**Background**

Grounds-care contractors and property managers clear footpaths, courtyards and ramps that a tractor cannot reach. They want a radio-controlled tracked snowplow robot with a railed cargo deck, which brings its own grit and tools and can tow a small trailer. They run small fleets and repair them in the field.

**Goals**

- Clear snow up to 250 mm deep, at least 750 mm wide with the blade straight, and throw it to either side.
- Plough at 5 km/h and ride over fixed ledges of up to 30 mm without damage.
- Raise the blade's edge at least 150 mm for travel.
- Carry 100 kg on a deck with at least 1,000 x 600 mm clear.
- Travel at 15 km/h, with 4 kW of drive power, and run 1.7 hours on a charge at half that power.
- Climb a cleared 20 degree ramp fully loaded, and hold there when stopped.

**Constraints**

- At most 950 mm wide with the blade straight, 2,100 mm long, 750 mm high and 250 kg empty.
- Average ground pressure at most 12 kPa loaded, for wet lawns.
- Blade loads: 2,000 N at its middle, 1,000 N on a corner of its edge.
- A 50 mm tow ball (ISO 1103) that withstands a pull of 2,000 N.
- Customers' chargers serve 72 V lithium packs at 84 V and 15 A.
- Salt slush and spray, down to -15 °C.
- A stop control on the machine that cuts all drives.
- Tracks and wearing parts changed with hand tools.
- 200 machines a year, at a making cost of no more than 9,500 euros.
- The maker cuts, forms, welds, machines, assembles and coats metal. Its suppliers offer castings, forgings, extrusions, pressings, mouldings, rubber, springs, electronics and standard parts.

---

**What the ramp and the ledge ask**

I assume 185 kg empty, so 285 kg or 2,800 N loaded. A 20 degree ramp takes 960 N, and rolling at 5% about 130 N: 1,090 N of lasting pull. Standing there takes 960 N of braking.

At 5 km/h the loaded machine carries 0.5 x 285 x 1.39² = 275 J into a ledge. If a rigid blade stops it within 10 mm, the mean force is 27 kN. The blade must therefore give way.

**A narrow hull between two tracks**

Each track is 180 wide and lies on the ground for 938 mm between its lower end wheels. That is 0.34 m² for both, or 8.3 kPa. The belts span 736 mm, so an 826 mm blade clears their path.

A motor on each drive axle would save the chain, but it puts 8.2 kg on the sprung arm, down in the slush, with cables that flex. I place both motors back to back in the hull. Each is 164 long with its brake, so they set the hull's width of 360. The battery lies ahead of them and the electrics above.

A tube frame with separate covers would need both a structure and an enclosure. A welded box of 2 mm S235 sheet does both jobs. At 200 a year the cost aim rules out press tools for the hull, so its sheet is laser cut and folded, and tube is sawn and welded.

**Turning 5.5 N m into a climb**

The drive wheel moves eight 71.4 mm track pitches per turn, so its effective radius is 91 mm. The ramp needs 50 N m at each wheel. A 2 kW motor gives 5.5 N m rated and 10 N m peak. A single reducer of about 11:1 is possible, but a stock 3:1 planetary motor with a 14:52 chain suits the cost aim better. After losses it gives 57 N m rated and 103 N m peak, or 1,250 N and 2,260 N from both tracks. With the field weakened to 7,000 rpm it reaches 21 km/h.

The jackshaft is also the swingarm's pivot, so the chain keeps its length as the wheel moves. Peak chain pull is 29 N m / 21.4 mm = 1,360 N, against some 8.9 kN breaking strength for 06B. The outer 6004 bearing then sees 1,700 N, about a third of its static rating.

**Tracks that shed snow and stay tight**

Four rocking bogies and two rear swingarms carry six coil-over dampers. At full travel each spring gives 43 x 16 = 690 N. The arms' levers leave at least 0.8 of that at the wheels: 6 x 0.8 x 690 = 3.3 kN against 2.8 kN of loaded weight.

The upper front idlers sit on a rectangular stem that an M12 screw moves. A die spring behind it, at 9 mm x 63 N/mm = 570 N, lets the belt give when snow packs under it.

The 20 idlers and road wheels per machine make 4,000 a year, enough for injection moulds. PBT-GF30 does not swell in slush, so slush does not loosen the bearings; creep of their press fit is to be tested. Bogie arms and drive wheels are sand-cast A356, machined at their seats and faces.

**A blade that floats, turns and trips**

The blade is 2.5 mm S355, rolled to a 250 mm radius and about 470 high, so 250 mm of snow rolls forward instead of over it. Pressed beads and a folded channel stiffen it.

One 2 kN actuator lifts the push frame. Its lever stays between 205 and 220 mm, so it gives more than 400 N m. Some 27 kg of blade gear at 0.5 m and 20 kg of snow at 0.49 m need about 230 N m. The actuator's pin pulls in a 40 mm slot, so the ground can raise the blade by itself.

A second actuator could turn the blade. The cost aim decides for a hand-set pin with positions at 0 and 25 degrees each way. A 1,000 N corner load puts 403 N m on this pin at a 68 mm radius: 5.9 kN, or 15 MPa in double shear.

For ledges, the whole blade tips forward on a low hinge against two extension springs. At rest they hold 2 x 712 N x 102 mm = 145 N m. Less 8 N m of weight, 1.0 kN at the toe trips it while the edge is clear of the ground, barely above the rated corner load; the springs' tolerance can use that up, so their draw has to be worked out again. On hard ground the toe must also lift the push frame; I estimate 1.7 kN there, above the tracks' lasting pull but within their peak, so a corner can then see more than its rated load. Over 90 degrees the springs stretch 142 mm and take up 430 J, more than the 275 J of impact. The toe first swings 60 mm lower relative to the hinge; the float lets the hinge rise about 90 mm.

**The deck and the tow ball**

Three bearer tubes on six brackets carry the deck, so it unbolts from the hull. Hoops and wires form its sides. The tow ball's block is bolted through the thin rear wall and a 6 mm plate behind it, which is welded to the shelf above.

**Keeping the electrics dry**

The lid squeezes 6 mm foam to 4. A fan blows filtered air over motors and battery. Four drains empty the tub, and the battery stands 9.5 mm above its floor. Power runs through a 125 A fuse, an isolator and a contactor to two controllers. Cables follow both walls past the battery; only the actuator's lead leaves the hull to a moving part, through a gland.

The stop button cuts the contactor, the lift relays and the brake coils, and springs then apply the brakes. On the ramp each brake must hold 960 / 2 x 0.091 / 11.1 = 3.9 N m at the motor.

**Order of assembly and service**

Weld and coat the hull; fit fan, motors, battery and electrics. Build each track unit outward on the jackshaft housing. Lay the belt on with the swingarm low and the tensioner back, then fit the outer idlers and chain. Blade, lid, deck and skirts follow. A belt change reverses the last steps with spanners and keys. The blade comes off with four bolts.

**Check against the brief**

- Clearing width: met, 826 mm straight. At 25 degrees the strip is 749 mm wide but shifts 77 mm sideways, so the outer 71 mm of one track runs on uncleared snow.
- Snow 250 mm deep at 5 km/h: to be tested; the tracks' lasting pull at that speed is 1,250 N.
- Throwing to either side: met, but the operator must walk to the machine to set it.
- 30 mm ledges: to be tested; I estimate 40 mm. A full kerb stops the robot.
- Edge lift: met with the blade straight, 187 mm. Missed at 25 degrees, where the trailing corner rises to only 136 mm, so the blade must be set straight for travel. The actuator's pins must move nearer the lift pivots to raise that corner to 150 mm even when a loaded deck presses the hull down; how far has to be worked out, and costs lifting force.
- Deck: met for size, 1,160 x 704 mm clear; 100 kg over the suspension is to be tested. At 220 kg empty its 3.3 kN faces 3.1 kN, so the damper springs' rate must be checked anew.
- Speed and 4 kW: met, 21 km/h and 2 x 2 kW.
- Running time: missed. 72 V x 45 Ah = 3.24 kWh gives 1.6 h at 2 kW, and 1.7 h only at 1.9 kW; less is to be expected at -15 °C. With losses, half power draws half of the rated 65 A, and lamps, brakes and fan about 1 A more, which leaves 1.3 h. The pack must grow to 60 Ah (1.7 x 33.5 = 57), plus what a cold test asks; this costs room and about 7 kg.
- Ramp: pull, grip and brake hold to be tested. The lasting pull is 1,250 N; with the larger pack and the thicker channel the ramp asks 1,120 N, or 1,220 N if the robot weighs 220 kg. That leaves 2%, so a 13-tooth pinion must then raise the pull to 1,350 N. The brakes' torque is not specified yet; at 220 kg each needs 4.4 N m.
- Size: met, 860 mm over the skirt knobs, 1,838 mm long (about 2,010 with the blade at 25 degrees and fully lowered), 680 mm high.
- Mass: 185 kg estimated; it may come nearer 212. The larger pack and the thicker channel add about 8 kg. Even 220 kg meets 250 kg; to be weighed.
- Ground pressure: met, 8.3 kPa, or 9.3 at 220 kg.
- Blade and tow loads: to be proved by a load test, after sums for the channel's gauge and for the 2 mm rear wall, which the tow ball bends from 63 mm above its block's screws.
- Chargers: met, the socket and the pack's charge port take 84 V and 15 A.
- Slush and spray: to be tested, down to -15 °C. The chain runs outside the hull and will wear in salt. A corrosion-resistant one must replace it, with its life worked out at the lasting pull of 750 N, or 800 N with a 13-tooth pinion.
- Stop: met in function, but the button is flat, not a mushroom head. A red mushroom-head button must replace it.
- Hand tools: met for belts, chains and blade; missed for the pressed-in bearings and bushes, which need a press. Wheels, bogies, arms, swingarms and jackshaft housings must be stocked with these already pressed in.
- Cost: not costed, so 9,500 euros is not shown; it needs a full costing from suppliers' quotes. Folded sheet, the stock gearmotor with its chain, and the hand-set blade serve it.

At full trip the springs bear 8 x 2,320 x 67 / (π x 8³) = 770 MPa, about the permitted limit for such springs, so they are kept as spares. A broken one could fly off: its plug is bolted on, but its lower hook is open, so each hook's mouth needs a keeper. A full trip on the outermost corner may slightly bend the channel's lip. As 30 mm ledges must do no damage, the channel must be thicker; its gauge has to be worked out, and adds weight.

**To be done next**

The model that follows has none of these changes yet.

1. Before its release: stop button, hook keepers, edge channel, battery, actuator pins, chain, pinion, brake torque, trip and damper springs, rear wall at the tow ball, and costing.
2. After it: the stock of ready-pressed spares.

design.py (build123d, millimetres) builds the pieces and their assembly, and ends with product, the parts list, where each made piece names the folder of its shop programs. Its other words: bodies: what moves as one, the first standing still; joins: how the copies of a body hold; joints: a tree, each at 0 in the pose drawn; stops: copies that meet at the end of a range; loops: pins that close a linkage; couples: gears, screws, belts and cables; rolls: how it runs on the floor; springs: their two ends; cables: drawn only; order: each copy with the way it comes from, and how far; show: about six seconds of the product at work; along: threaded on before the wire is fixed; carries: the load of its use; yearly: how many are made in a year; spec: the ratings, loads, sizes and flows of such a product; drives: what moves each axis; tools: tool points with their payload. Part 1 of 4:

FILE: design.py
"""Tracked snowplow robot with a railed cargo deck. x: to its left, y: to the rear, z: up."""

import math
from collections import defaultdict
from contextlib import contextmanager

from build123d import *


def sin(a): return math.sin(math.radians(a))
def cos(a): return math.cos(math.radians(a))
def tan(a): return math.tan(math.radians(a))
def polar(at, r, a): return (at[0] + r * cos(a), at[1] + r * sin(a))
def heading(a, b): return math.degrees(math.atan2(b[1] - a[1], b[0] - a[0]))
def seen_from(origin, a, p): return polar((0, 0), math.dist(origin, p), heading(origin, p) - a)


PITCH = {3: 0.5, 4: 0.7, 5: 0.8, 6: 1, 8: 1.25, 10: 1.5, 12: 1.75, 16: 2, 20: 2.5}
CLEAR = {3: 3.4, 4: 4.5, 5: 5.5, 6: 6.6, 8: 9, 10: 11, 12: 13, 16: 17}
FINE = 1.5  # pitch of the axle nuts and the gland
WASHERS = {6: (6.4, 12, 1.6), 8: (8.4, 16, 1.6), 10: (10.5, 20, 2), 12: (13, 24, 2.5), 16: (17, 30, 3), 20: (21, 37, 3)}  # ISO 7089: bore, outside, thickness
CLINCH_HOLE = 8.7  # for self-clinching nuts M6
LEAD_IN = 0.5

# ---- Hull; points are (y, z) unless they are named otherwise
HULL_X, HULL_T, HULL_BOTTOM, HULL_TOP, HULL_FLANGE = 180, 2, 255, 491, 24
HULL_IN = HULL_X - HULL_T
NOSE_Y, NOSE_X, NOSE_TOP, NOSE_CHIN, NOSE_SLOPE, CHIN_SLOPE, CHEEK_Y, LID_FRONT = -655, 152, 462, 342, 15, 37, -620, -525
WINDOW_X, WINDOW_R = 120, 46
WINDOW_TOP = NOSE_TOP - 12  # the brake needs 12 between the window and the fold
REAR_Y, REAR_X, CORNER_Y = 577, 155, 540
DAMPER_NOTCH = (398, 476, 323)  # from y, to y, top
SILL, SILL_SIZE, SILL_WALL, VENT_D = (-545, 300), 40, 2, 5
LID_T, LID_LIP, LID_PLAY, LID_SIDE_PLAY = 1.2, 14, 0.3, 1
CLINCH_D, CLINCH_H, GASKET_T = 11, 4, 6  # the lid's screws draw it down on to their nuts, which squeezes the foam by a third
LID_Z = HULL_TOP + CLINCH_H
LID_SCREW_X, LID_SCREW_Y, LID_REAR_SCREW = 166, (-490, -220, 60, 320, 510), (108, 483)
LAMP_AT, SOCKET_AT, BUTTONS_AT, PILOT_AT, GAUGE_AT = [(-108, 394), (108, 394)], (-37, 450), [(83, 445), (47, 445)], (19, 445), (-114, 452)  # (x, z)
LAMP_D, SOCKET_D, SOCKET_SCREWS, SOCKET_FLANGE, BUTTON_D, PILOT_D, GAUGE, GAUGE_SCREWS = 50, 40, 56, 4, 22, 8, (46, 20), 58
HITCH, HITCH_R, HITCH_FOOT = (50, 40, 74), 14, (62, 46, 6)  # wide, high, long
HITCH_Z, HITCH_SCREWS, HITCH_TAP, BALL_Y, BALL_HOLE = 300, 26, 25, 629, 20.5
HITCH_PLATE = (300, 60, 6)
ANTENNA_AT, ANTENNA_STUD = {1: (500, 440), -1: (-410, 460)}, 12  # outside the left and the right wall, under the deck
LEDGE_W = 20  # the lid's front and rear gaskets lie on ledges
FRONT_LEDGE_Y, FRONT_LEDGE_SCREWS = (-460, -436), [(-55, -450), (55, -450)]  # (x, y); they hold the lid down on its front gasket

# ---- Tub, welded into the hull from below
TUB_T, TUB_BOTTOM, TUB_LAP, TUB_RIM, TUB_TOP, TUB_FRONT, TUB_REAR, BULKHEAD_T = 2, 125, 15, 292, 324, -438, 320, 4
TUB_X = HULL_IN
TUB_IN, TUB_FLOOR = TUB_X - TUB_T, TUB_BOTTOM + TUB_T
RAM_BEAM, RAM_BEAM_WALL, PARTITION_Y, DOUBLER_T, SHELF_FRONT = 30, 2, 72, 5, 300
DRAINS, DRAIN_D = [(x, y) for x in (-160, 160) for y in (TUB_FRONT + 12, TUB_REAR - 12)], 8  # (x, y)
OUTRIGGER, OUTRIGGER_D, OUTRIGGER_BORE, OUTRIGGER_TAP = (-400, 175), 30, 14, 28
GLAND_AT, ISOLATOR_AT, FAN_AT, OUTLET_AT = (55, 452), (115, 455), (0, 235), (105, 325)  # (x, z)
FAN, FAN_SCREWS, FAN_HOLE, FILTER = (120, 38), (105, 105), 114, (125, 12)  # a 120 mm fan and its filters: across, thick
BATTERY, BATTERY_Y, TRAY_T, PAD_T, STRAP_Y, STRAP_W, STRAP_SCREW_X, TRAY_X = (250, 420, 178), -150, 1.5, 12, (-270, -40), 30, 140, 150
PAD_SQUEEZED = 8
BATTERY_Z = TUB_FLOOR + TRAY_T + PAD_SQUEEZED
MOUNTS_Y, WALL_RUN = (-200, 20), (HULL_IN - 9, 400)  # cables pass the battery along both walls, at this (x, z)

# ---- Electrics plate on the shelf; points are (x, y)
PANEL_X, PANEL_Y, PANEL_T = 149, (150, 530), 6
PANEL_Z = TUB_TOP + TUB_T + PANEL_T
PANEL_SCREWS = [(0, 365), (0, 510), (-138, 342), (138, 342)]
CONTROLLER_AT, CONTROLLER, CONTROLLER_FEET = [(82, 440), (-82, 440)], (120, 170, 52), (104, 156)
UNITS_AT = {"Fuse": (-15, 195), "Control fuse": (-118, 195), "Contactor": (82, 195), "Receiver": (132, 195), "Converter": (-92, 288)}
FEET = {"Fuse": 46, "Control fuse": 46, "Contactor": 66, "Receiver": 58, "Converter": 68}  # two M4 screws each, this far apart along y
BOARD_AT, BOARD, BOARD_HOLES, BOARD_LIFT = (48, 292), (156, 96, 1.6), (146, 86), 8
PLUGS = {"supply": (-58, 39), "stop": (-36, 39), "contactor": (-20, 39), "right controller": (0, 39), "left controller": (22, 39), "lamps": (42, 39), "pilot": (58, 39),
         "actuator": (-54, -39), "right brake": (-16, -39), "left brake": (6, -39), "receiver": (44, -39), "fan": (60, -39)}  # on the board

# ---- Skirts
SKIRT_X, SKIRT_T, SKIRT_BOTTOM = 392, 1.2, 130
PEAK, SKIRT_FRONT, SKIRT_REAR, SKIRT_KNEE, SKIRT_TOE, SKIRT_HEEL = (0, 478), (-613, 382), (525, 299), 307, -477, 414
NOTCH, SKIRT_HOLE = (108, 240, 24), (356, 106)  # half width, apex, radius; height, diameter
SLOT_W, SLOT_L, SLOT_Z, SLOT_LEAN, SLOT_PITCH, SLOT_FIRST, SLOTS_FRONT, SLOTS_REAR = 18, 134, 253, 33, 57, 100, 8, 6
FENDER_LIP, FENDER_SCREW_UP = 24, 13
FENDERS = [(SKIRT_FRONT, 135, (150, 303, 455, 608)), (SKIRT_REAR, 62, (80, 235, 390, 543))]  # far end; lip's start and screws, from the peak
KNOBS, KNOB_D, KNOB_L, KNOB_TAP, STANDOFF_D = [(-258, 199), (300, 168)], 34, 38, 22, 20

# ---- Deck
DECK_Y, DECK_L, DECK_X, DECK_Z, RAIL, TUBE_WALL, DECK_T = -23, 1214, 362, 511, 20, 1.5, 1.2
DECK_TOP, CROSS_W = DECK_Z + RAIL / 2, 30
BRACKET_Y, BRACKET_W, BRACKET_T, BRACKET_OUT, BRACKET_BOLT_Z, BRACKET_SCREW_X = (-362, 196, 440), 36, 5, 254, 468, (206, 238)
CROSS_Y = (-85, DECK_Y - (DECK_L - CROSS_W) / 2, DECK_Y + (DECK_L - CROSS_W) / 2)  # cross tubes without brackets
RIVET_NUT_D, RIVET_NUT_RIM = 9, 1
HOOP_D, HOOP_HALF, HOOP_KNEE, HOOP_H, HOOP_SLOPE, HOOP_R = 20, 596, 71, 149, 30, 40
WIRE_D, WIRE_PITCH, WIRES, WIRE_Z, WIRE_HOLE = 4, 67, 18, (40, 105), 4.1
BAR_D, BAR_Z, BAR_Y, BAR_SCREW_X, BAR_SCREW_LEAN, TAB_T = 16, 596, 597, 333, 45, 6
BUMPER_X, BUMPER_OUT, BUMPER_ANGLE, BUMPER_R = 331, 42, 35, 48
WEEP_D, HOOP_WEEP, BUMPER_WEEP = 4, 12, 22  # vent holes near the ends of the closed tubes

# ---- Track units; u runs outward from the middle of a track
TRACK_X, TRACK_W, BELT_T, TREAD_H, LUGS, LUG_U, LUG_H = 278, 180, 10, 12, 38, (31, 51), 22
RUN_Z = BELT_T + TREAD_H  # where the wheels run on the belt
DRUM_R, IDLER_R, ROAD_R = 87, 72, 46
AXLE, TOP_IDLER, UPPER_IDLER, LOWER_IDLER = (435, RUN_Z + DRUM_R), (0, 346), (-592, 223), (-503, RUN_Z + IDLER_R)
TRACK_WHEELS = [(*AXLE, DRUM_R), (*TOP_IDLER, IDLER_R), (*UPPER_IDLER, IDLER_R), (*LOWER_IDLER, IDLER_R)]
FRAME_U, FRAME_T = 46, 6
FRAME_OUT = FRAME_U + FRAME_T
IDLER_U, IDLER_W, IDLER_DISH_R, IDLER_LEDGE, MOULD_WALL, IDLER_NECK_D = 54, 33, 52, 6, 3.2, 22
TENSION, TENSION_BAR, TENSION_BAR_SIZE = (-18, 30), (-285, UPPER_IDLER[1]), 25  # the screw's travel, forward
RECOIL, RECOIL_SPRING, SEAT_T = (-4, 14), (40, 20, 67), 4  # the spring's travel, rearward; its hole, its rod and its length as fitted
STEM, STEM_Y, STEM_NUT_T, STEM_PIN = (30, 40, 2.5), (-612, -412), 12, (6, 45)  # wide, high, wall; it carries the upper idlers' axle
SLIDE_Y, SLIDE_T, SLIDE_H, SLIDE_PLAY, TENON, NOSE_PIN = (-535, -470), 15, 64, 0.5, 30, (-490, 258)  # the stem's two guides
PIN_D, PIN_PLAY, PIN_TAP, BUSH_D, ARM_HOLE, ARM_SPOT, CLIP_PLAY = 16, 0.08, 16, 20, 10.2, 22, 0.1
BUSH_BORE = PIN_D + 0.12  # acetal closes in as it is pressed, and swells when wet
IDLER_AXLE_D, IDLER_TAP, ROAD_AXLE_D, TENSION_HOLE, PIVOT_HOLE = 25, 20, 16, 12.5, PIN_D + 0.5
VEE_Y, VEE_HALF, ARM_L, ARM_ANGLE, ARM_U, ARM_BOSS_U = 5, 22, 135, 45, (34, 44), 22
BOGIE_HALF, BOGIE_DROP, BOGIE_U, BOGIE_T, BOGIE_HUB_R, BOGIE_END_R, ROAD_W = 62, 17, 28, 5, 22, 17, 52
BOGIE_ROCK, PEG_R, EAR_H = (-25, 10), 8, 44  # a bogie's swing on its arms, the arm's peg that ends it, and the plate's ear
BOGIE_Z = RUN_Z + ROAD_R + BOGIE_DROP
DAMPER_L, DAMPER_TRAVEL, EYE_W, BOGIE_DAMPER_LEAN = 190, (-5, 35), 24, 3  # as it stands, sagged under the empty robot
SPRING_SEATS = (26, 140)  # from the rod's eye
REAR_DAMPER_X, REAR_DAMPER_TOP, REAR_DAMPER_LEAN = 153.5, (434, 304), 17
REAR_DAMPER_FOOT = polar(REAR_DAMPER_TOP, DAMPER_L, -90 - REAR_DAMPER_LEAN)
BLOCK, BLOCK_X, CROSS_BAR_T, BOSS_D, SHOULDER_L = (25, 40, 91), REAR_DAMPER_X - EYE_W / 2 - 0.5, 3, 24, 25  # the mounts of the rear dampers
JACKSHAFT = (195, 222)  # also the swingarm's pivot
SWING_L, SWING_ANGLE = math.dist(JACKSHAFT, AXLE), heading(JACKSHAFT, AXLE)
SWING_HUB_D, SWING_BUSH_D, SWING_TUBE_AT, SWING_TUBE_D, WEB_U, WEB_T, LEG_U, LEG_T, LEG_TAIL = 70, 60, 135, 32, 28, 5, 89, 8, 46
HOUSING_D, HOUSING_FLANGE, HOUSING_SPIGOT, HOUSING_END_U, MOTOR_PCD, MOTOR_PILOT = 55, (98, 10), 54, 62, 80, (62, 4)
SHAFT_START, SHAFT_END, SHAFT_D, MOTOR_BORE, PINION_BORE, SHAFT_TAP = 143, 362, 24, 19, 16, 20  # x
KEYS = [(156.5, 6, 22, MOTOR_BORE), (352.5, 5, 16, PINION_BORE)]  # DIN 6885: middle x, width, length, shaft
CHAIN_PITCH, ROLLER_D, PLATE_H, TEETH, PINION_TEETH, SPROCKET_U, SPROCKET_T = 9.525, 6.35, 8.2, 52, 14, 77, 5  # ISO 606 06B-1
SPROCKET_PCD, SPROCKET_TAP, DRUM_HUB_D, DRUM_U, AXLE_D, AXLE_U = 74, 18, 52, SPROCKET_U + SPROCKET_T, 20, 112
SWING_TUBE_WALL, CAP_T, SPACER_D, SPACER_BORE, SHAFT_WAY, DRUM_WAY, RELIEF, DRUM_GRIP = 4, 5, 26, AXLE_D + 0.5, 25, 28, (36, 2), 12
GUIDE, GUIDE_D, GUIDE_W, GUIDE_HUB_L = (268, 106), 40, 16, 19
BEARINGS = {"6003": (17, 22.8, 35, 10), "6004": (20, 27, 42, 12), "6201": (12, 18.4, 32, 10)}  # bore, inner ring, outside, width
IDLER_SEAT, ROAD_SEAT, METAL_SEAT = BEARINGS["6003"][2] - 0.1, BEARINGS["6201"][2] - 0.1, BEARINGS["6004"][2] - 0.02  # the outer rings are pressed in
RING_GROOVE = (44.5, 1.85)  # DIN 472 for a 42 bore: diameter and width

# ---- Blade and its lift
BLADE_W, BLADE_T, BLADE_R, BLADE_AXIS, BLADE_ARC, BLADE_EDGE, BLADE_LIP = 826, 2.5, 250, (-1232, 250), (-43, 72), 85, 22
BLADE_MID = 8  # the place on the curve that lies square to the press
BEAD_X, BEAD_ARC, BEAD_R, BEAD_DEEP = (195, 305), (-31, 32), 15, 2.8
EDGE_HOLES, EDGE_HOLE_D, EDGE_HOLE_UP = (34, 115, 163, 245, 312, 392), 13, 38
CHANNEL, CHANNEL_LIPS = (18, 83), (14, 18)  # its lower and upper side, up from the toe, and their heights; the toe meets the ground first
BLADE_BOLTS, BLADE_SLOTS, BLADE_SLOT = [(x, a) for x in (-145, 35) for a in (-4, -23)], [(x, a) for x in (-84, 84) for a in (1, -25)], (9, 18)  # (x, angle)
MOUNT_X, MOUNT_ARC, MOUNT_T, MOUNT_WINDOW, RIB_T, RIB_TOP, RIB_FOOT = 165, (-31, 7), 5, 24, 5, 30, (50, 76)
RIB_HOLE, RIB_HOLE_D = (-958, 346), 40  # lightens the rib
TRIP, TRIP_RANGE, TRIP_BAR, TRIP_TAP, TRIP_TUBE, TRIP_WALL = (-966, 153), 90, 20, 24, 25, 3  # the blade tips forward on this hinge
TRIP_STOP = (28, 46)  # the ears that end its swing, behind the hinge
TRIP_SPRING_X, TRIP_ANCHOR, TRIP_HEAD = 116, (-878, 214), (-933, 395)
TRIP_WIRE, TRIP_COIL, TRIP_COILS, TRIP_LOOP, TRIP_PLUG = 8, 67, 12, 28, 16  # mean diameters
TRIP_BODY = (29, math.dist(TRIP_ANCHOR, TRIP_HEAD) - TRIP_TUBE / 2 - TRIP_PLUG)  # the coils, from the anchor, with the plug drawn up to the tube
HOOK_HOLE, HOOK_MOUTH = TRIP_WIRE + 3, -25  # the mouth opens down and back, away from the spring's pull
HOOK_NECK, HOOK_TOP, HOOK_PLAY = (-24, 10), 16, 0.3  # from its eye: its front and rear edge in the plate's notch, and its top; its play there
LIFT, LIFT_RANGE, PUSH_TUBE, PUSH_WALL, PUSH_X, PUSH_BEAM_Y, LUG_T, PLAY = (-490, 190), (-4.5, 15.6), 40, 3, 75, -800, 6, 1
SWIVEL_Y, SWIVEL_RANGE, INDEX_R, STOP_R, STOP_D, SWIVEL_HOLE, TONGUE_W, TONGUE_WALL = -925, 25, 68, 66, 16, PIN_D + 0.2, 60, 4
RAM_TAIL, RAM_EYE, RAM_EYE_W, RAM_PIN_D, MAST_T, FLOAT = (-478, 410), (-801, 323), 22, 10, 5, 40
RAM_L, RAM_HOLE = math.dist(RAM_TAIL, RAM_EYE), RAM_PIN_D + 0.5


# ======================================================================== shared features

LOW = (Align.CENTER, Align.CENTER, Align.MIN)
CORNER = (Align.MIN, Align.MIN)


def spin(points, on=Plane.XY, mode=Mode.ADD):
    """Revolves an outline of (radius, z) about the plane's normal; a third number rounds that corner."""
    revolve(Plane(on.origin, on.x_dir, -on.y_dir) * outline(points), Axis(on.origin, on.z_dir), mode=mode)


def shaft(z, *steps, edge=LEAD_IN):
    """Turned steps of (diameter, length) from z upward; each outer corner is chamfered."""
    radii, points = [0, *(d / 2 for d, _ in steps), 0], [(0, z)]
    for before, r, after, (_, length) in zip(radii, radii[1:], radii[2:], steps):
        points += [(r - edge, z), (r, z + edge)] if r - before > 1.5 * edge else [(r, z)]
        z += length
        points += [(r, z - edge), (r - edge, z)] if r - after > 1.5 * edge else [(r, z)]
    spin(points + [(0, z)])


def bore(z, *steps, edge=LEAD_IN):
    """A stepped bore of (diameter, length) from z upward, with a lead-in at both mouths."""
    points = []
    for d, length in steps:
        points += [(d / 2, z), (d / 2, z + length)]
        z += length
    (r0, z0), (r1, z1) = points[0], points[-1]
    spin([(0, z0), (r0 + edge, z0), (r0, z0 + edge), *points[1:-1], (r1, z1 - edge), (r1 + edge, z1), (0, z1)], mode=Mode.SUBTRACT)


def pilot_depth(d, depth):
    """How deep the drill's point goes under a blind thread."""
    return depth + 3 * PITCH[d] + (d - PITCH[d]) / 2 / tan(59)


def tapped(mouth, outward, d, depth):
    """A blind tapped hole with its countersink and the drill's point."""
    core = (d - PITCH[d]) / 2
    spin([(0, 0), (d / 2 + LEAD_IN, 0), (d / 2, -LEAD_IN), (d / 2, -depth), (core, -depth), (core, -depth - 3 * PITCH[d]), (0, -pilot_depth(d, depth))], Plane(mouth, z_dir=outward), Mode.SUBTRACT)


def holes(points, d):
    with Locations(*points):
        Circle(d / 2, mode=Mode.SUBTRACT)


def outline(points, radius=0):
    """A closed polygon as a face; a third number in a point rounds that corner, radius all others."""
    turn = sum(a[0] * b[1] - a[1] * b[0] for a, b in zip(points, [*points[1:], points[0]]))
    face = Face(Wire.make_polygon([p[:2] for p in (points if turn > 0 else points[::-1])]))
    for p in points:
        if r := p[2] if len(p) > 2 else radius:
            face = face.fillet_2d(r, [face.vertices().sort_by_distance((*p[:2], 0))[0]])
    return face


def arcs(wheels, grow=0):
    """A band laid anticlockwise round circles (x, y, r): centre, radius, first angle and sweep on each."""
    leave = [heading(a, b) - math.degrees(math.acos((a[2] - b[2]) / math.dist(a[:2], b[:2]))) for a, b in zip(wheels, [*wheels[1:], wheels[0]])]
    return [(w[:2], w[2] + grow, leave[k - 1], (leave[k] - leave[k - 1]) % 360) for k, w in enumerate(wheels)]


def band(wheels, grow=0):
    """The face inside such a band."""
    turns = [[polar(c, r, a + sweep * f) for f in (0, 0.5, 1)] for c, r, a, sweep in arcs(wheels, grow)]
    return Face(Wire([e for t, u in zip(turns, [*turns[1:], turns[0]]) for e in (Edge.make_three_point_arc(*t), Edge.make_line(t[2], u[0]))]))


def stations(wheels, count, grow=0, first=-90):
    """Evenly spaced (point, outward angle) along the band, one of them at the angle first on the first wheel."""
    turns, legs = arcs(wheels, grow), []
    for (c, r, a, sweep), (c2, r2, a2, _) in zip(turns, [*turns[1:], turns[0]]):
        legs += [(math.radians(sweep) * r, c, r, a, True), (math.dist(polar(c, r, a2), polar(c2, r2, a2)), c, r, a2, False)]
    total, found = sum(leg[0] for leg in legs), []
    for k in range(count):
        s = (k * total / count + math.radians((first - turns[0][2] + 180) % 360 - 180) * turns[0][1]) % total
        for length, c, r, a, curved in legs:
            if s <= length:
                a += math.degrees(s / r) * curved
                found.append((polar(polar(c, r, a), s * (not curved), a + 90), a))
                break
            s -= length
    return found


def setback(angle, t):
    """From a fold's outer corner to where its radius begins; every inside radius is one thickness."""
    return 2 * t * tan(abs(angle) / 2)


def fold(sheet, a, b, angle, t):
    """Folds the edge a-b (metal on its left) up by angle. Gives the new leg's plane: x from b to a, y along the leg."""
    a, b, up = sheet.from_local_coords((*a, 0)), sheet.from_local_coords((*b, 0)), sheet.z_dir
    along, centre = (a - b).normalized(), b + up * (2 * t if angle > 0 else -t)
    revolve(Face(Wire.make_polygon([a, b, b + up * t, a + up * t])), Axis(centre, along * math.copysign(1, angle)), abs(angle))
    turn = Axis((0, 0, 0), along)
    return Plane(centre + (b - centre).rotate(turn, angle), along, up.rotate(turn, angle))


def leg(plane, points, t, drilled=(), d=0):
    """A flat leg of sheet on that plane, with its holes."""
    with BuildSketch(plane) as flat:
        add(outline(points))
        if drilled:
            holes(drilled, d)
    extrude(flat.sketch, t, plane.z_dir)


def rect(x0, y0, x1, y1, far=0):
    return [(x0, y0), (x1, y0), (x1, y1, far), (x0, y1, far)]


def box_tube(w, h, wall, length):
    """Rectangular hollow section, centred along Z."""
    with BuildSketch() as section:
        RectangleRounded(w, h, 1.5 * wall)
        RectangleRounded(w - 2 * wall, h - 2 * wall, 0.5 * wall, mode=Mode.SUBTRACT)
    extrude(section.sketch, length / 2, both=True)


def cross_hole(at, way, d, length=100):
    with Locations(Plane(at, z_dir=way).location):
        Cylinder(d / 2, length, mode=Mode.SUBTRACT)


def drafted(section, z0, z1, draft, mode=Mode.ADD):
    """Lofts section(grow) from z0 to z1, where it has shrunk by the draft."""
    loft([Pos(0, 0, z0) * section(0), Pos(0, 0, z1) * section(-abs(z1 - z0) * tan(draft))], ruled=True, mode=mode)


def bent_tube(points, radius, d, wall):
    with BuildLine(mode=Mode.PRIVATE) as path:
        FilletPolyline(*points, radius=radius)
    with BuildSketch(Plane((*points[0], 0), z_dir=Vector(points[1]) - Vector(points[0]))) as section:
        Circle(d / 2)
        Circle(d / 2 - wall, mode=Mode.SUBTRACT)
    sweep(section.sketch, path.wire())


def sleeve(d, inside, length, edge=LEAD_IN):
    with BuildPart() as part:
        shaft(0, (d, length), edge=edge)
        bore(0, (inside, length), edge=edge)
    return part.part


def flanged_bush(d, inside, length, flange_d, flange):
    with BuildPart() as part:
        shaft(0, (flange_d, flange), (d, length), edge=0.3)
        bore(0, (inside, flange + length), edge=0.3)
    return part.part


# ======================================================================== hull

def nose_roof(y): return NOSE_TOP + (y - NOSE_Y) * tan(NOSE_SLOPE) - HULL_T / cos(NOSE_SLOPE)
def nose_floor(y): return NOSE_CHIN - (y - NOSE_Y) / tan(CHIN_SLOPE) + HULL_T / sin(CHIN_SLOPE)


CHEEK_ANGLE, CHEEK_L = heading((NOSE_X, NOSE_Y), (HULL_X, CHEEK_Y)), math.dist((NOSE_X, NOSE_Y), (HULL_X, CHEEK_Y))
CORNER_ANGLE, CORNER_L = -heading((REAR_X, REAR_Y), (HULL_X, CORNER_Y)), math.dist((REAR_X, REAR_Y), (HULL_X, CORNER_Y))
FENDER_SCREWS = [polar(polar(PEAK, s, heading(PEAK, end)), FENDER_SCREW_UP, heading(PEAK, end) + math.copysign(90, end[0])) for end, _, screws in FENDERS for s in screws]
FLANGE_X, FLANGE_Y = (HULL_X - setback(90, HULL_T) - HULL_FLANGE, HULL_X - setback(90, HULL_T)), (LID_FRONT + 5, CORNER_Y - 2)


def hull_side(antenna):
    """X is the robot's y, Y its z; the outer face is z = 0."""
    edge, (n0, n1, n_top), clear = HULL_TOP - setback(90, HULL_T), DAMPER_NOTCH, HOUSING_FLANGE[0] / 2 + 3
    chin = NOSE_Y + (nose_floor(NOSE_Y) - HULL_BOTTOM) * tan(CHIN_SLOPE)
    with BuildPart() as part:
        with BuildSketch():
            add(outline([(chin, HULL_BOTTOM), (n0, HULL_BOTTOM), (n0, n_top, 34), (n1, n_top, 34), (n1, HULL_BOTTOM), (CORNER_Y, HULL_BOTTOM), (CORNER_Y, edge),
                         (LID_FRONT, edge), (LID_FRONT - 5, edge), (LID_FRONT - 5, nose_roof(LID_FRONT - 5)), (CHEEK_Y, nose_roof(CHEEK_Y)), (CHEEK_Y, nose_floor(CHEEK_Y))]))
            holes([JACKSHAFT], 2 * clear)  # clears the jackshaft housing
            holes(FENDER_SCREWS, CLINCH_HOLE)
            holes([antenna], ANTENNA_STUD + 0.4)
            holes([(y, BRACKET_BOLT_Z) for y in BRACKET_Y], CLEAR[10])
        extrude(amount=HULL_T)
        flange = fold(Plane.XY, (FLANGE_Y[1], edge), (FLANGE_Y[0], edge), 90, HULL_T)
        leg(flange, rect(0, 0, FLANGE_Y[1] - FLANGE_Y[0], HULL_FLANGE, 3), HULL_T, [(y - FLANGE_Y[0], FLANGE_X[1] - LID_SCREW_X) for y in LID_SCREW_Y], CLINCH_HOLE)
    return part.part


def make_right_hull_side(): return hull_side(ANTENNA_AT[-1])


def make_left_hull_side():
    with BuildPart() as part:
        add(mirror(hull_side(ANTENNA_AT[1]), Plane.YZ, mode=Mode.PRIVATE))
    return part.part


def make_nose():
    """Front face, sloping roof and chin in one sheet; the window runs down through the chin."""
    up, down = setback(90 - NOSE_SLOPE, HULL_T), setback(CHIN_SLOPE, HULL_T)
    top, bottom, flare = NOSE_TOP - up, NOSE_CHIN + down, HULL_X - NOSE_X
    def facet(wide_from, length):
        return [(0, 0), (2 * NOSE_X, 0), (2 * NOSE_X + flare, wide_from), (2 * NOSE_X + flare, length), (-flare, length), (-flare, wide_from)]
    with BuildPart() as part:
        leg(Plane.XY, rect(-NOSE_X, bottom, NOSE_X, top), HULL_T)
        roof = fold(Plane.XY, (NOSE_X, top), (-NOSE_X, top), 90 - NOSE_SLOPE, HULL_T)
        leg(roof, facet((CHEEK_Y - NOSE_Y) / cos(NOSE_SLOPE) - up, (LID_FRONT - 1.5 - NOSE_Y) / cos(NOSE_SLOPE) - up), HULL_T)
        chin = fold(Plane.XY, (-NOSE_X, bottom), (NOSE_X, bottom), CHIN_SLOPE, HULL_T)
        leg(chin, facet((CHEEK_Y - NOSE_Y) / sin(CHIN_SLOPE) - down, (NOSE_CHIN - HULL_BOTTOM) / cos(CHIN_SLOPE) - down), HULL_T)
        with BuildSketch():
            add(outline(rect(-WINDOW_X, HULL_BOTTOM - 20, WINDOW_X, WINDOW_TOP, WINDOW_R)))
        extrude(amount=90, mode=Mode.SUBTRACT)
    return part.part


def make_cheek():
    """Closes a bevelled corner of the nose."""
    ends = (HULL_T * sin(CHEEK_ANGLE), CHEEK_L - HULL_T * cos(CHEEK_ANGLE))
    (s0, y0), (s1, y1) = [(s, NOSE_Y + s * sin(CHEEK_ANGLE)) for s in ends]
    with BuildPart() as part:
        leg(Plane.XY, [(s0, nose_floor(y0) + 0.2), (s1, nose_floor(y1) + 0.2), (s1, nose_roof(y1) - 0.1), (s0, nose_roof(y0) - 0.1, 2)], HULL_T)
    return part.part


def make_rear_wall():
    back = setback(CORNER_ANGLE, HULL_T)
    x, high = REAR_X - back, HULL_TOP - HULL_BOTTOM
    with BuildPart() as part:
        with BuildSketch():
            add(outline(rect(-x, HULL_BOTTOM, x, HULL_BOTTOM + high)))
            for points, d in ((LAMP_AT, LAMP_D), ([SOCKET_AT], SOCKET_D), (BUTTONS_AT, BUTTON_D), ([PILOT_AT], PILOT_D)):
                holes(points, d + 0.4)
            holes([(SOCKET_AT[0] + s * SOCKET_SCREWS / 2, SOCKET_AT[1]) for s in (1, -1)], CLEAR[4])
            with Locations(GAUGE_AT):
                RectangleRounded(GAUGE[0] + 0.6, GAUGE[1] + 0.6, 0.5, mode=Mode.SUBTRACT)
                holes([(s * GAUGE_SCREWS / 2, 0) for s in (1, -1)], CLEAR[3])
            holes([(s * LID_REAR_SCREW[0], LID_REAR_SCREW[1]) for s in (1, -1)], CLINCH_HOLE)
            holes([(s * HITCH_SCREWS / 2, HITCH_Z) for s in (1, -1)], CLEAR[10])
        extrude(amount=HULL_T)
        for a, b in (((x, HULL_BOTTOM), (x, HULL_BOTTOM + high)), ((-x, HULL_BOTTOM + high), (-x, HULL_BOTTOM))):
            leg(fold(Plane.XY, a, b, CORNER_ANGLE, HULL_T), rect(0, 0, high, CORNER_L - back - HULL_T * cos(CORNER_ANGLE)), HULL_T)
    return part.part


def inside_rear(front):
    """Along the inside of the left wall from y = front, and round the bevelled corner."""
    rear, cut = REAR_Y - HULL_T, HULL_T * tan(CORNER_ANGLE / 2)
    return [(HULL_IN, front), (HULL_IN, rear - (HULL_IN - REAR_X + cut) * tan(CORNER_ANGLE)), (REAR_X - cut, rear, 4)]


def both_halves(half): return half + [(-x, *rest) for x, *rest in half[::-1]]


def make_shelf():
    """Roof of the damper bay and floor of the electrics"""
    with BuildPart() as part:
        leg(Plane.XY, both_halves(inside_rear(SHELF_FRONT)), TUB_T, PANEL_SCREWS, CLINCH_HOLE)
    return part.part


def front_rim(t, hole):
    with BuildPart() as part:
        leg(Plane.XY, rect(-FLANGE_X[0], FRONT_LEDGE_Y[0], FLANGE_X[0], FRONT_LEDGE_Y[1]), t, FRONT_LEDGE_SCREWS, hole)
    return part.part


def rear_rim(t):
    with BuildPart() as part:
        leg(Plane.XY, both_halves([(FLANGE_X[0] - 12, REAR_Y - HULL_T - LEDGE_W, 6), (FLANGE_X[0], FLANGE_Y[1]), *inside_rear(FLANGE_Y[1])]), t)
    return part.part


def make_front_ledge(): return front_rim(HULL_T, CLINCH_HOLE)
def make_rear_ledge(): return rear_rim(HULL_T)


def make_cross_bar():
    """Two of them carry the damper blocks from wall to wall."""
    with BuildPart() as part:
        leg(Plane.XY, rect(-HULL_IN, -BLOCK[1] / 2, HULL_IN, BLOCK[1] / 2), CROSS_BAR_T)
    return part.part


def make_damper_block():
    with BuildPart() as part:
        Box(*BLOCK)
        cross_hole((0, 0, 0), (1, 0, 0), 12)
    return part.part


def make_sill():
    with BuildPart() as part:
        box_tube(SILL_SIZE, SILL_SIZE, SILL_WALL, 2 * HULL_IN)
        cross_hole((0, -SILL_SIZE / 2, 0), (0, 1, 0), VENT_D, 10)  # vent and drain
    return part.part


def make_hitch_plate():
    w, h, t = HITCH_PLATE
    with BuildPart() as part:
        with BuildSketch():
            add(outline(rect(-w / 2, TUB_TOP - HITCH_Z, w / 2, TUB_TOP - HITCH_Z - h, 6)))
            holes([(s * HITCH_SCREWS / 2, 0) for s in (1, -1)], CLEAR[10])
        extrude(amount=t)
    return part.part


HITCH_Y = REAR_Y + HITCH_FOOT[2]


def make_hitch_foot():
    with BuildPart() as part:
        with BuildSketch():
            RectangleRounded(*HITCH_FOOT[:2], 2)
            holes([(s * HITCH_SCREWS / 2, 0) for s in (1, -1)], CLEAR[10])
        extrude(amount=HITCH_FOOT[2])
    return part.part


def make_hitch_block():
    """Z runs back from its foot."""
    with BuildPart() as part:
        Box(*HITCH, align=LOW)
        fillet(part.edges().filter_by(Axis.Y).group_by(Axis.Z)[-1], HITCH_R)
        for s in (1, -1):
            tapped((s * HITCH_SCREWS / 2, 0, 0), (0, 0, -1), 10, HITCH_TAP)
        cross_hole((0, 0, BALL_Y - HITCH_Y), (0, 1, 0), BALL_HOLE)  # M20 shank of a 50 mm tow ball, ISO 1103
    return part.part


def make_lid():
    """Lies outer face down: X is the robot's -x. Its lips part at the deck brackets."""
    x, y, drop = HULL_X + LID_SIDE_PLAY - LID_T, REAR_Y + LID_PLAY - LID_T, LID_LIP - LID_T
    corner, tail = (x, CORNER_Y - 0.5), (REAR_X - 0.7, y)
    gaps = [e for b in BRACKET_Y for e in (b - BRACKET_W / 2 - 1, b + BRACKET_W / 2 + 1)]
    ends = [LID_FRONT, *gaps, corner[1] - 3]
    bevel = heading(corner, tail)
    with BuildPart() as part:
        with BuildSketch():
            add(outline([(x, LID_FRONT), corner, tail, (-tail[0], y), (-x, corner[1]), (-x, LID_FRONT)]))
            holes([(s * LID_SCREW_X, at) for s in (1, -1) for at in LID_SCREW_Y] + FRONT_LEDGE_SCREWS, CLEAR[6])
        extrude(amount=LID_T)
        edges = [((x, a), (x, b)) for a, b in zip(ends[::2], ends[1::2])] + [(polar(corner, 3, bevel), polar(tail, -3, bevel))]
        for a, b in edges + [((-b[0], b[1]), (-a[0], a[1])) for a, b in edges]:
            leg(fold(Plane.XY, a, b, 90, LID_T), rect(0, 0, math.dist(a, b), drop, 2), LID_T)
        half, down = tail[0] - 3, LID_Z - LID_T - LID_REAR_SCREW[1]
        leg(fold(Plane.XY, (half, y), (-half, y), 90, LID_T), rect(0, 0, 2 * half, drop + 4, 2), LID_T, [(half + s * LID_REAR_SCREW[0], down) for s in (1, -1)], CLEAR[6])
    return part.part


def make_lid_gasket():
    with BuildPart() as part:
        leg(Plane.XY, rect(FLANGE_X[0], FLANGE_Y[0], FLANGE_X[1], FLANGE_Y[1]), GASKET_T, [(LID_SCREW_X, y) for y in LID_SCREW_Y], CLINCH_D)
    return part.part


def make_rear_gasket(): return rear_rim(GASKET_T)
def make_bulkhead_gasket(): return front_rim(GASKET_T, CLINCH_D)


# ======================================================================== tub and battery bay

def motor_screws(): return [polar(JACKSHAFT, MOTOR_PCD / 2, 45 + 90 * k) for k in range(4)]


def make_tub():
    """Its walls lap inside the hull's, and rise beside the motors. Water runs out at the four corners of its floor."""
    x, foot, lap = TUB_X - setback(90, TUB_T), TUB_BOTTOM + setback(90, TUB_T), HULL_BOTTOM + TUB_LAP
    side = [(TUB_FRONT, foot), (TUB_FRONT, lap), (PARTITION_Y - 40, lap), (PARTITION_Y - 10, TUB_RIM), (TUB_REAR, TUB_RIM), (TUB_REAR, foot)]
    with BuildPart() as part:
        with BuildSketch():
            add(outline(rect(-x, TUB_FRONT, x, TUB_REAR)))
            holes([(s * STRAP_SCREW_X, y) for s in (1, -1) for y in STRAP_Y], CLINCH_HOLE)
            holes(DRAINS, DRAIN_D)
        extrude(amount=TUB_T)
        for s, a, b in ((1, TUB_FRONT, TUB_REAR), (-1, TUB_REAR, TUB_FRONT)):
            wall = fold(Plane.XY, (s * x, a), (s * x, b), 90, TUB_T)
            with BuildSketch(wall):
                add(outline([(abs(y - b), z - foot) for y, z in side]))
                for points, d in (([JACKSHAFT], HOUSING_SPIGOT + 0.3), (motor_screws(), CLEAR[8]), ([OUTRIGGER], OUTRIGGER_D + 0.4)):
                    holes([(abs(y - b), z - foot) for y, z in points], d)
            extrude(amount=TUB_T)
    return part.part


def make_doubler():
    """Spreads the jackshaft housing's bending moment to the partition, the floor and the tub's end."""
    with BuildPart() as part:
        with BuildSketch():
            add(outline(rect(PARTITION_Y, TUB_FLOOR + TUB_T, TUB_REAR, TUB_RIM - 4)))
            holes([JACKSHAFT], MOTOR_PILOT[0] + 0.6)
            holes(motor_screws(), CLEAR[8])
        extrude(amount=DOUBLER_T)
    return part.part


def make_partition():
    """Air passes its window, and water its two notches."""
    with BuildPart() as part:
        with BuildSketch():
            add(outline(rect(-TUB_IN, TUB_RIM - 4, TUB_IN, TUB_FLOOR, 4)))
            with Locations((0, (TUB_FLOOR + TUB_RIM) / 2)):
                RectangleRounded(250, 96, 30, mode=Mode.SUBTRACT)
            holes([(s * TRAY_X, TUB_FLOOR) for s in (1, -1)], 20)
        extrude(amount=TUB_T)
    return part.part


def make_ram_beam():
    """Lies behind the bulkhead, and leads the actuator's pull into the hull's walls."""
    with BuildPart() as part:
        box_tube(RAM_BEAM, RAM_BEAM, RAM_BEAM_WALL, 2 * HULL_IN)
        cross_hole((0, -RAM_BEAM / 2, 0), (0, 1, 0), VENT_D, 10)
    return part.part


def end_plate(top, corner, vent):
    """Closes the tub from wall to wall, but for the opening behind a filter."""
    add(outline(both_halves([(TUB_X, TUB_BOTTOM, 2 * TUB_T), (TUB_X, top, corner)])))
    holes([vent], FAN_HOLE)
    holes(corners(vent, FAN_SCREWS), CLEAR[4])


def make_bulkhead():
    with BuildPart() as part:
        with BuildSketch():
            end_plate(HULL_TOP - HULL_T, HULL_T, OUTLET_AT)
            holes([GLAND_AT], 16)
            holes([ISOLATOR_AT], BUTTON_D + 0.4)
        extrude(amount=BULKHEAD_T)
    return part.part


def make_tub_end():
    with BuildPart() as part:
        with BuildSketch():
            end_plate(TUB_TOP, 0, FAN_AT)
        extrude(amount=TUB_T)
    return part.part


BULKHEAD_Y = TUB_FRONT - BULKHEAD_T


def make_ram_rib():
    """Carries the actuator's tail; the origin is the pin."""
    back = BULKHEAD_Y - RAM_TAIL[0]
    with BuildPart() as part:
        leg(Plane.XY, [(back, -45), (back, 45), (back - 8, 45), (-16, 12, 12), (-16, -12, 12), (back - 8, -45)], MAST_T, [(0, 0)], RAM_HOLE)
    return part.part


def make_lift_lug():
    back = BULKHEAD_Y - LIFT[0]
    with BuildPart() as part:
        leg(Plane.XY, [(back, -50), (back, 50), (back - 8, 50), (-20, 16, 18), (-20, -16, 18), (back - 8, -50)], LUG_T, [(0, 0)], PIVOT_HOLE)
    return part.part


def make_outrigger():
    """Thick-walled tube, tapped M16 at both ends."""
    half = TRACK_X - FRAME_OUT
    with BuildPart() as part:
        Cylinder(OUTRIGGER_D / 2, 2 * half)
        bore(-half, (16, OUTRIGGER_TAP), (OUTRIGGER_BORE, 2 * (half - OUTRIGGER_TAP)), (16, OUTRIGGER_TAP))
    return part.part


def make_battery_tray():
    x, y = TRAY_X, BATTERY[1] / 2 + 1 - TRAY_T
    with BuildPart() as part:
        with BuildSketch():
            add(outline(rect(-x, -y, x, y)))
            holes([(s * STRAP_SCREW_X, at - BATTERY_Y) for s in (1, -1) for at in STRAP_Y], CLEAR[6])
            with Locations((0, sum(STRAP_Y) / 2 - BATTERY_Y)):
                RectangleRounded(BATTERY[0], STRAP_Y[1] - STRAP_Y[0] - STRAP_W - 10, 20, mode=Mode.SUBTRACT)
        extrude(amount=TRAY_T)
        for s in (1, -1):
            leg(fold(Plane.XY, (s * x, s * y), (-s * x, s * y), 90, TRAY_T), rect(0, 0, 2 * x, 26, 5), TRAY_T)
    return part.part


def make_battery_pad():
    with BuildPart() as part:
        with BuildSketch():
            RectangleRounded(BATTERY[0] - 10, STRAP_W, 5)
        extrude(amount=PAD_T)
    return part.part


def make_battery_strap():
    """A hat over the battery; it lies crown down."""
    t, w = TRAY_T, STRAP_W
    x = BATTERY[0] / 2 + 0.5 - t
    with BuildPart() as part:
        leg(Plane.XY, rect(-x, -w / 2, x, w / 2), t)
        for s in (1, -1):
            side, down = fold(Plane.XY, (s * x, -s * w / 2), (s * x, s * w / 2), 90, t), BATTERY[2] + PAD_SQUEEZED - 3 * t
            leg(side, rect(0, 0, w, down), t)
            leg(fold(side, (w, down), (0, down), -90, t), rect(0, 0, w, TRAY_X - x - 3 * t, 4), t, [(w / 2, STRAP_SCREW_X - x - 3 * t)], CLEAR[6])
    return part.part


def corners(at, size): return [(at[0] + i * size[0] / 2, at[1] + j * size[1] / 2) for i, j in ((1, 1), (-1, 1), (-1, -1), (1, -1))]


PANEL_TAPS = {5: [p for at in CONTROLLER_AT for p in corners(at, CONTROLLER_FEET)], 4: [(x, y + s * FEET[n] / 2) for n, (x, y) in UNITS_AT.items() for s in (1, -1)], 3: corners(BOARD_AT, BOARD_HOLES)}


def make_electrics_plate():
    """Also spreads the controllers' heat into the shelf."""
    with BuildPart() as part:
        with BuildSketch():
            add(outline(rect(-PANEL_X, PANEL_Y[0], PANEL_X, PANEL_Y[1], 8), 8))
            holes(PANEL_SCREWS, CLEAR[6])
            for d, points in PANEL_TAPS.items():
                holes(points, d)
        extrude(amount=PANEL_T)
    return part.part


def make_control_board():
    with BuildPart() as part:
        with BuildSketch():
            Rectangle(*BOARD[:2])
            holes(corners((0, 0), BOARD_HOLES), 3.2)
        extrude(amount=BOARD[2])
    return part.part


# ======================================================================== skirts

def make_right_skirt():
    """Side plate, two fender roofs and their lips in one sheet. X is the robot's y, Y its z."""
    t, back = SKIRT_T, setback(90, SKIRT_T)
    wide, (half, apex, nose) = SKIRT_X - HULL_X - 2 * back, NOTCH
    ridges = []
    for end, _, _ in FENDERS:
        way = heading(PEAK, end)
        inward = way - math.copysign(90, end[0])
        ridges.append((polar(polar(PEAK, 2, way), back, inward), polar(end, back, inward)))
    (front_top, front_end), (rear_top, rear_end) = ridges
    with BuildPart() as part:
        with BuildSketch():
            add(outline([rear_end, rear_top, front_top, front_end, (front_end[0] + 3, SKIRT_KNEE, 10), (SKIRT_TOE, SKIRT_BOTTOM, 4), (-half, SKIRT_BOTTOM, 4), (0, apex, nose), (half, SKIRT_BOTTOM, 4), (SKIRT_HEEL, SKIRT_BOTTOM, 4)]))
            holes([(0, SKIRT_HOLE[0])], SKIRT_HOLE[1])
            holes(KNOBS, CLEAR[8])
            for way, count in ((-1, SLOTS_FRONT), (1, SLOTS_REAR)):
                with Locations([(way * (SLOT_FIRST + k * SLOT_PITCH), SLOT_Z) for k in range(count)]):
                    SlotOverall(SLOT_L, SLOT_W, rotation=90 - way * SLOT_LEAN, mode=Mode.SUBTRACT)
        extrude(amount=t)
        for (end, lip_from, screws), (top, low) in zip(FENDERS, ridges):
            length, front = math.dist(top, low), end[0] < 0
            place = (lambda s: length + 2 - s) if front else (lambda s: s - 2)
            roof = fold(Plane.XY, *((top, low) if front else (low, top)), 90, t)
            leg(roof, rect(0, 0, length, wide), t)
            x0, x1 = sorted((place(lip_from), place(length + 2)))
            leg(fold(roof, (x1, wide), (x0, wide), -90, t), rect(0, 0, x1 - x0, FENDER_LIP - t, 3), t, [(place(s) - x0, FENDER_SCREW_UP - t) for s in screws], CLEAR[6])
    return part.part


def make_left_skirt():
    with BuildPart() as part:
        add(mirror(make_right_skirt(), Plane.YZ, mode=Mode.PRIVATE))
    return part.part


def make_knob():
    with BuildPart() as part:
        Cylinder(KNOB_D / 2, KNOB_L, align=LOW)
        fillet(part.edges().sort_by(Axis.Z)[-1], 13)
        chamfer(part.edges().sort_by(Axis.Z)[0], LEAD_IN)
        tapped((0, 0, 0), (0, 0, -1), 8, KNOB_TAP)
    return part.part


STANDOFF_L, STANDOFF_STUD, STANDOFF_TAP = SKIRT_X - SKIRT_T - TRACK_X - FRAME_OUT, 18, 18


def make_skirt_standoff():
    with BuildPart() as part:
        shaft(0, (STANDOFF_D, STANDOFF_L), (8, STANDOFF_STUD), edge=0.8)
        tapped((0, 0, 0), (0, 0, -1), 8, STANDOFF_TAP)
    return part.part


# ======================================================================== deck

CROSS_L = 2 * DECK_X - RAIL
HOOP_RUN = (HOOP_H - HOOP_KNEE) / tan(HOOP_SLOPE)
HOOP_PATH = [(-HOOP_HALF, 0), (-HOOP_HALF, HOOP_KNEE), (HOOP_RUN - HOOP_HALF, HOOP_H), (HOOP_HALF - HOOP_RUN, HOOP_H), (HOOP_HALF, HOOP_KNEE), (HOOP_HALF, 0)]
BUMPER_FOOT = -BAR_D / 2  # the ends are bent long, and then milled to lie flat on the cross tube

BUMPER_PATH = [(s * (BUMPER_X - out / tan(BUMPER_ANGLE)), out) for s, out in ((-1, BUMPER_FOOT), (-1, BUMPER_OUT), (1, BUMPER_OUT), (1, BUMPER_FOOT))]
WIRE_LEAN = math.degrees(math.asin(2 * WIRE_D / HOOP_D))  # the long wires lie inside the uprights, and meet the hoop so far round its tube
WIRE_SEAT, WIRE_STEPS = HOOP_D / 2 * cos(WIRE_LEAN), [k - (WIRES - 1) / 2 for k in range(WIRES)]


def sloping_upright(k): return (round(HOOP_KNEE - HOOP_D / 2 / cos(HOOP_SLOPE) + (HOOP_HALF - k * WIRE_PITCH) * tan(HOOP_SLOPE), 2), (0, 0), (HOOP_SLOPE, 0))
def long_wire(half, mitre, bevel): return (round(2 * half, 2), (-round(mitre, 1), -bevel), (round(mitre, 1), bevel))


WIRE_CUTS = {  # length, then mitre and bevel of both ends, which lie against the hoop
    "Upright wire": (HOOP_H - HOOP_D / 2 + 3, (0, 0), (0, 0)), "Short upright wire": sloping_upright(WIRE_STEPS[-2]), "End upright wire": sloping_upright(WIRE_STEPS[-1]),
    "Lower wire": long_wire(HOOP_HALF - WIRE_SEAT, WIRE_LEAN, 0),
    "Upper wire": long_wire(HOOP_HALF - (WIRE_Z[1] - HOOP_KNEE + WIRE_SEAT / cos(HOOP_SLOPE)) / tan(HOOP_SLOPE), math.degrees(math.atan(tan(WIRE_LEAN) / sin(HOOP_SLOPE))), HOOP_SLOPE - 90)}


def wire(name):
    length, *ends = WIRE_CUTS[name]
    with BuildPart() as part:
        Cylinder(WIRE_D / 2, length + 4 * WIRE_D)
        for s, (mitre, bevel) in zip((-1, 1), ends):
            split(bisect_by=Plane((0, 0, s * length / 2), z_dir=(-tan(mitre), -tan(bevel), 1)), keep=Keep.BOTTOM if s > 0 else Keep.TOP)
    return part.part


def make_upright_wire(): return wire("Upright wire")
def make_short_upright_wire(): return wire("Short upright wire")
def make_end_upright_wire(): return wire("End upright wire")
def make_lower_wire(): return wire("Lower wire")
def make_upper_wire(): return wire("Upper wire")


def make_hoop():
    with BuildPart() as part:
        bent_tube(HOOP_PATH, HOOP_R, HOOP_D, TUBE_WALL)
        for k in WIRE_STEPS[2:-2]:
            cross_hole((k * WIRE_PITCH, HOOP_H - HOOP_D / 2, 0), (0, 1, 0), WIRE_HOLE, 8)  # locates an upright for welding
        for s in (1, -1):
            cross_hole((s * HOOP_HALF, HOOP_WEEP, 0), (0, 0, 1), WEEP_D)
    return part.part


BUMPER_WEEPS = [(s * (BUMPER_X - BUMPER_WEEP / tan(BUMPER_ANGLE)), BUMPER_WEEP, -BAR_D / 2) for s in (1, -1)]


def make_bumper():
    with BuildPart() as part:
        bent_tube(BUMPER_PATH, BUMPER_R, BAR_D, TUBE_WALL)
        split(bisect_by=Plane.ZX, keep=Keep.TOP)
        for weep in BUMPER_WEEPS:
            cross_hole(weep, (0, 0, 1), WEEP_D, 8)
    return part.part


def make_deck_rail():
    with BuildPart() as part:
        box_tube(RAIL, RAIL, TUBE_WALL, DECK_L)
    return part.part


def make_cross_tube():
    with BuildPart() as part:
        box_tube(CROSS_W, RAIL, TUBE_WALL, CROSS_L)
        cross_hole((0, -RAIL / 2, 0), (0, 1, 0), VENT_D, 8)  # vent and drain
    return part.part


def make_bearer_tube():
    with BuildPart() as part:
        box_tube(CROSS_W, RAIL, TUBE_WALL, CROSS_L)
        for x in BRACKET_SCREW_X:
            for s in (1, -1):
                cross_hole((0, -RAIL / 2, s * x), (0, 1, 0), RIVET_NUT_D, 8)
    return part.part


def make_deck_sheet():
    with BuildPart() as part:
        with BuildSketch():
            RectangleRounded(CROSS_L - 1, DECK_L - 12, 3)
        extrude(amount=DECK_T)
    return part.part


BAR_L = CROSS_L - 2


def make_end_bar():
    with BuildPart() as part:
        Cylinder(BAR_D / 2, BAR_L)
        for s in (1, -1):
            cross_hole((0, 0, s * BAR_SCREW_X), (0, 1, 0), CLEAR[6])
    return part.part


def make_bar_tab():
    reach = DECK_X - HOOP_D / 2 - BAR_SCREW_X
    with BuildPart() as part:
        leg(Plane.XY, [(-9, -8, 6), (reach - 6, -8), (reach, -5), (reach, 5), (reach - 6, 8), (-9, 8, 6)], TAB_T, [(0, 0)], 6)
    return part.part


BRACKET_TOP = DECK_Z - RAIL / 2 - RIVET_NUT_RIM


def make_deck_bracket():
    """The origin is its bolt, on the face that lies against the hull."""
    t, w = BRACKET_T, BRACKET_W
    up, out = BRACKET_TOP - BRACKET_BOLT_Z - 2 * t, HULL_X + 2 * t
    with BuildPart() as part:
        leg(Plane.XY, [(-w / 2, -17, 16), (w / 2, -17, 16), (w / 2, up), (-w / 2, up)], t, [(0, 0)], CLEAR[10])
        top = fold(Plane.XY, (w / 2, up), (-w / 2, up), 90, t)
        with BuildSketch(top):
            add(outline(rect(0, 0, w, BRACKET_OUT - out, 8)))
            with Locations((w / 2, BRACKET_SCREW_X[0] - out)):
                SlotOverall(9, CLEAR[6], rotation=90, mode=Mode.SUBTRACT)  # takes up the welded deck's scatter
            with Locations((w / 2, BRACKET_OUT - out)):
                SlotCenterToCenter(2 * (BRACKET_OUT - BRACKET_SCREW_X[1] + 1), CLEAR[6], rotation=90, mode=Mode.SUBTRACT)  # the end is forked
        extrude(amount=t)
    return part.part


# ======================================================================== track frames and suspension

def bogie_points(way):
    """Arm's pivot, bogie's pin and damper's top of the rear (1) or the front (-1) bogie."""
    pivot = (VEE_Y + way * VEE_HALF, BOGIE_Z + ARM_L * sin(ARM_ANGLE))
    pin = (pivot[0] + way * ARM_L * cos(ARM_ANGLE), BOGIE_Z)
    return pivot, pin, polar(pin, DAMPER_L, 90 + way * BOGIE_DAMPER_LEAN)


FRAME_PINS = [NOSE_PIN, *(bogie_points(way)[k] for way in (1, -1) for k in (0, 2))]
BUSH_FLANGE = FRAME_U - ARM_U[1] - 0.3
SWING_BUSH_FLANGE = (SWING_BUSH_D - HOUSING_D) / 2
SWING_HUB_U = FRAME_U - 0.3 - SWING_BUSH_FLANGE


def make_frame_plate():
    """One of the two cheeks inside each track."""
    r, rear, front = 22, bogie_points(1)[0], bogie_points(-1)[0]
    nose = [(UPPER_IDLER[0] - TENSION[0] + IDLER_NECK_D / 2 + r, UPPER_IDLER[1] + s * r, r) for s in (1, -1)]
    with BuildPart() as part:
        with BuildSketch() as plate:
            add(band([*nose, (*front, r), (*rear, r), (*JACKSHAFT, 42), (*TOP_IDLER, 32)]))
            add(band([nose[1], (*LOWER_IDLER, 30), (OUTRIGGER[0] + 10, OUTRIGGER[1] + 10, 40)]))
            fillet(plate.vertices().sort_by_distance((OUTRIGGER[0] + 50, OUTRIGGER[1], 0))[0], 30)
            holes([JACKSHAFT], HOUSING_D + 0.2)
            holes([TOP_IDLER, LOWER_IDLER], IDLER_NECK_D + 0.2)
            holes(FRAME_PINS + [TENSION_BAR], 8.3)
            holes([OUTRIGGER], 16.4)
            holes(KNOBS[:1], CLEAR[8])
            with Locations([(y, UPPER_IDLER[1]) for y in SLIDE_Y]):
                Rectangle(SLIDE_T + 0.3, TENON + 0.2, mode=Mode.SUBTRACT)
            with Locations((TENSION_BAR[0] + TENSION_BAR_SIZE, TENSION_BAR[1] + 24)):
                SlotOverall(66, 22, rotation=90, mode=Mode.SUBTRACT)  # a spanner reaches the tension screw through it
            for at, d in (((5, 262), 96), ((-182, 250), 96), ((-365, 240), 76), ((-480, 160), 52)):  # lightening holes
                holes([at], d)
        extrude(amount=FRAME_T)
    return part.part


def make_frame_pin():
    """Spaces the frame plates, and is the pivot of an arm or a damper."""
    with BuildPart() as part:
        shaft(-FRAME_U, (PIN_D - PIN_PLAY, 2 * FRAME_U), edge=0.3)
        for s in (1, -1):
            tapped((0, 0, s * FRAME_U), (0, 0, s), 8, PIN_TAP)
    return part.part


def make_frame_spacer(): return sleeve(OUTRIGGER_D, CLEAR[16], 2 * FRAME_U)
def make_damper_spacer(): return sleeve(22, BUSH_BORE, FRAME_U - EYE_W / 2 - 0.3)
def make_arm_bush(): return flanged_bush(BUSH_D + 0.08, BUSH_BORE, ARM_U[1] - ARM_BOSS_U, 28, BUSH_FLANGE)
def make_bogie_bush(): return flanged_bush(BUSH_D + 0.08, BUSH_BORE, ARM_U[0] - BOGIE_U - 0.3, 24, BOGIE_U - EYE_W / 2 - 0.3)
def make_swingarm_bush(): return flanged_bush(SWING_BUSH_D + 0.08, HOUSING_D + 0.05, 30 - SWING_BUSH_FLANGE, SWING_HUB_D, SWING_BUSH_FLANGE)


IDLER_HUB_L = 2 * BEARINGS["6003"][3] + IDLER_LEDGE
IDLER_AXLE_U = IDLER_U + IDLER_HUB_L - 0.5


def idler_axle(*middle):
    """middle: its steps between the two journals."""
    journal = (BEARINGS["6003"][0], IDLER_AXLE_U - IDLER_U)
    shaft(-IDLER_AXLE_U, journal, *middle, journal, edge=0.3)
    for s in (1, -1):
        tapped((0, 0, s * IDLER_AXLE_U), (0, 0, s), 8, IDLER_TAP)


def make_idler_axle():
    neck = (IDLER_NECK_D, IDLER_U - FRAME_U)
    with BuildPart() as part:
        idler_axle(neck, (IDLER_AXLE_D, 2 * FRAME_U), neck)
    return part.part


def make_tension_axle():
    """Welded through the stem, which keeps it square."""
    with BuildPart() as part:
        idler_axle((IDLER_NECK_D - PIN_PLAY, 2 * IDLER_U))
    return part.part


STEM_MID = sum(STEM_Y) / 2
STEM_PIN_AT = (SLIDE_Y[1] + SLIDE_T / 2 + TENSION[1] + STEM_PIN[0] / 2, UPPER_IDLER[1] + 12)  # above the screw; it meets the rear guide at full take-up
STEM_HOLES = [((0, z - UPPER_IDLER[1], STEM_MID - y), d) for (y, z), d in ((UPPER_IDLER, IDLER_NECK_D), (STEM_PIN_AT, STEM_PIN[0]))]


def make_tension_stem():
    """Z runs forward, Y up."""
    with BuildPart() as part:
        box_tube(*STEM, STEM_Y[1] - STEM_Y[0])
        for at, d in STEM_HOLES:
            cross_hole(at, (1, 0, 0), d)
    return part.part


def make_tension_nut():
    """Plugs the stem's rear end, and takes the tension screw."""
    w, h, wall = STEM
    with BuildPart() as part:
        with BuildSketch():
            RectangleRounded(w - 2 * wall - 0.3, h - 2 * wall - 0.3, wall)
            holes([(0, 0)], 12)
        extrude(amount=STEM_NUT_T)
    return part.part


def make_stem_guide():
    """Stands across the frame, with a tenon in each plate."""
    w, h, wall = STEM
    with BuildPart() as part:
        with BuildSketch():
            RectangleRounded(2 * FRAME_U - 0.1, SLIDE_H, 6)
            Rectangle(2 * FRAME_OUT - 1, TENON)
            RectangleRounded(w + SLIDE_PLAY, h + SLIDE_PLAY, 1.5 * wall, mode=Mode.SUBTRACT)
        extrude(amount=SLIDE_T)
    return part.part
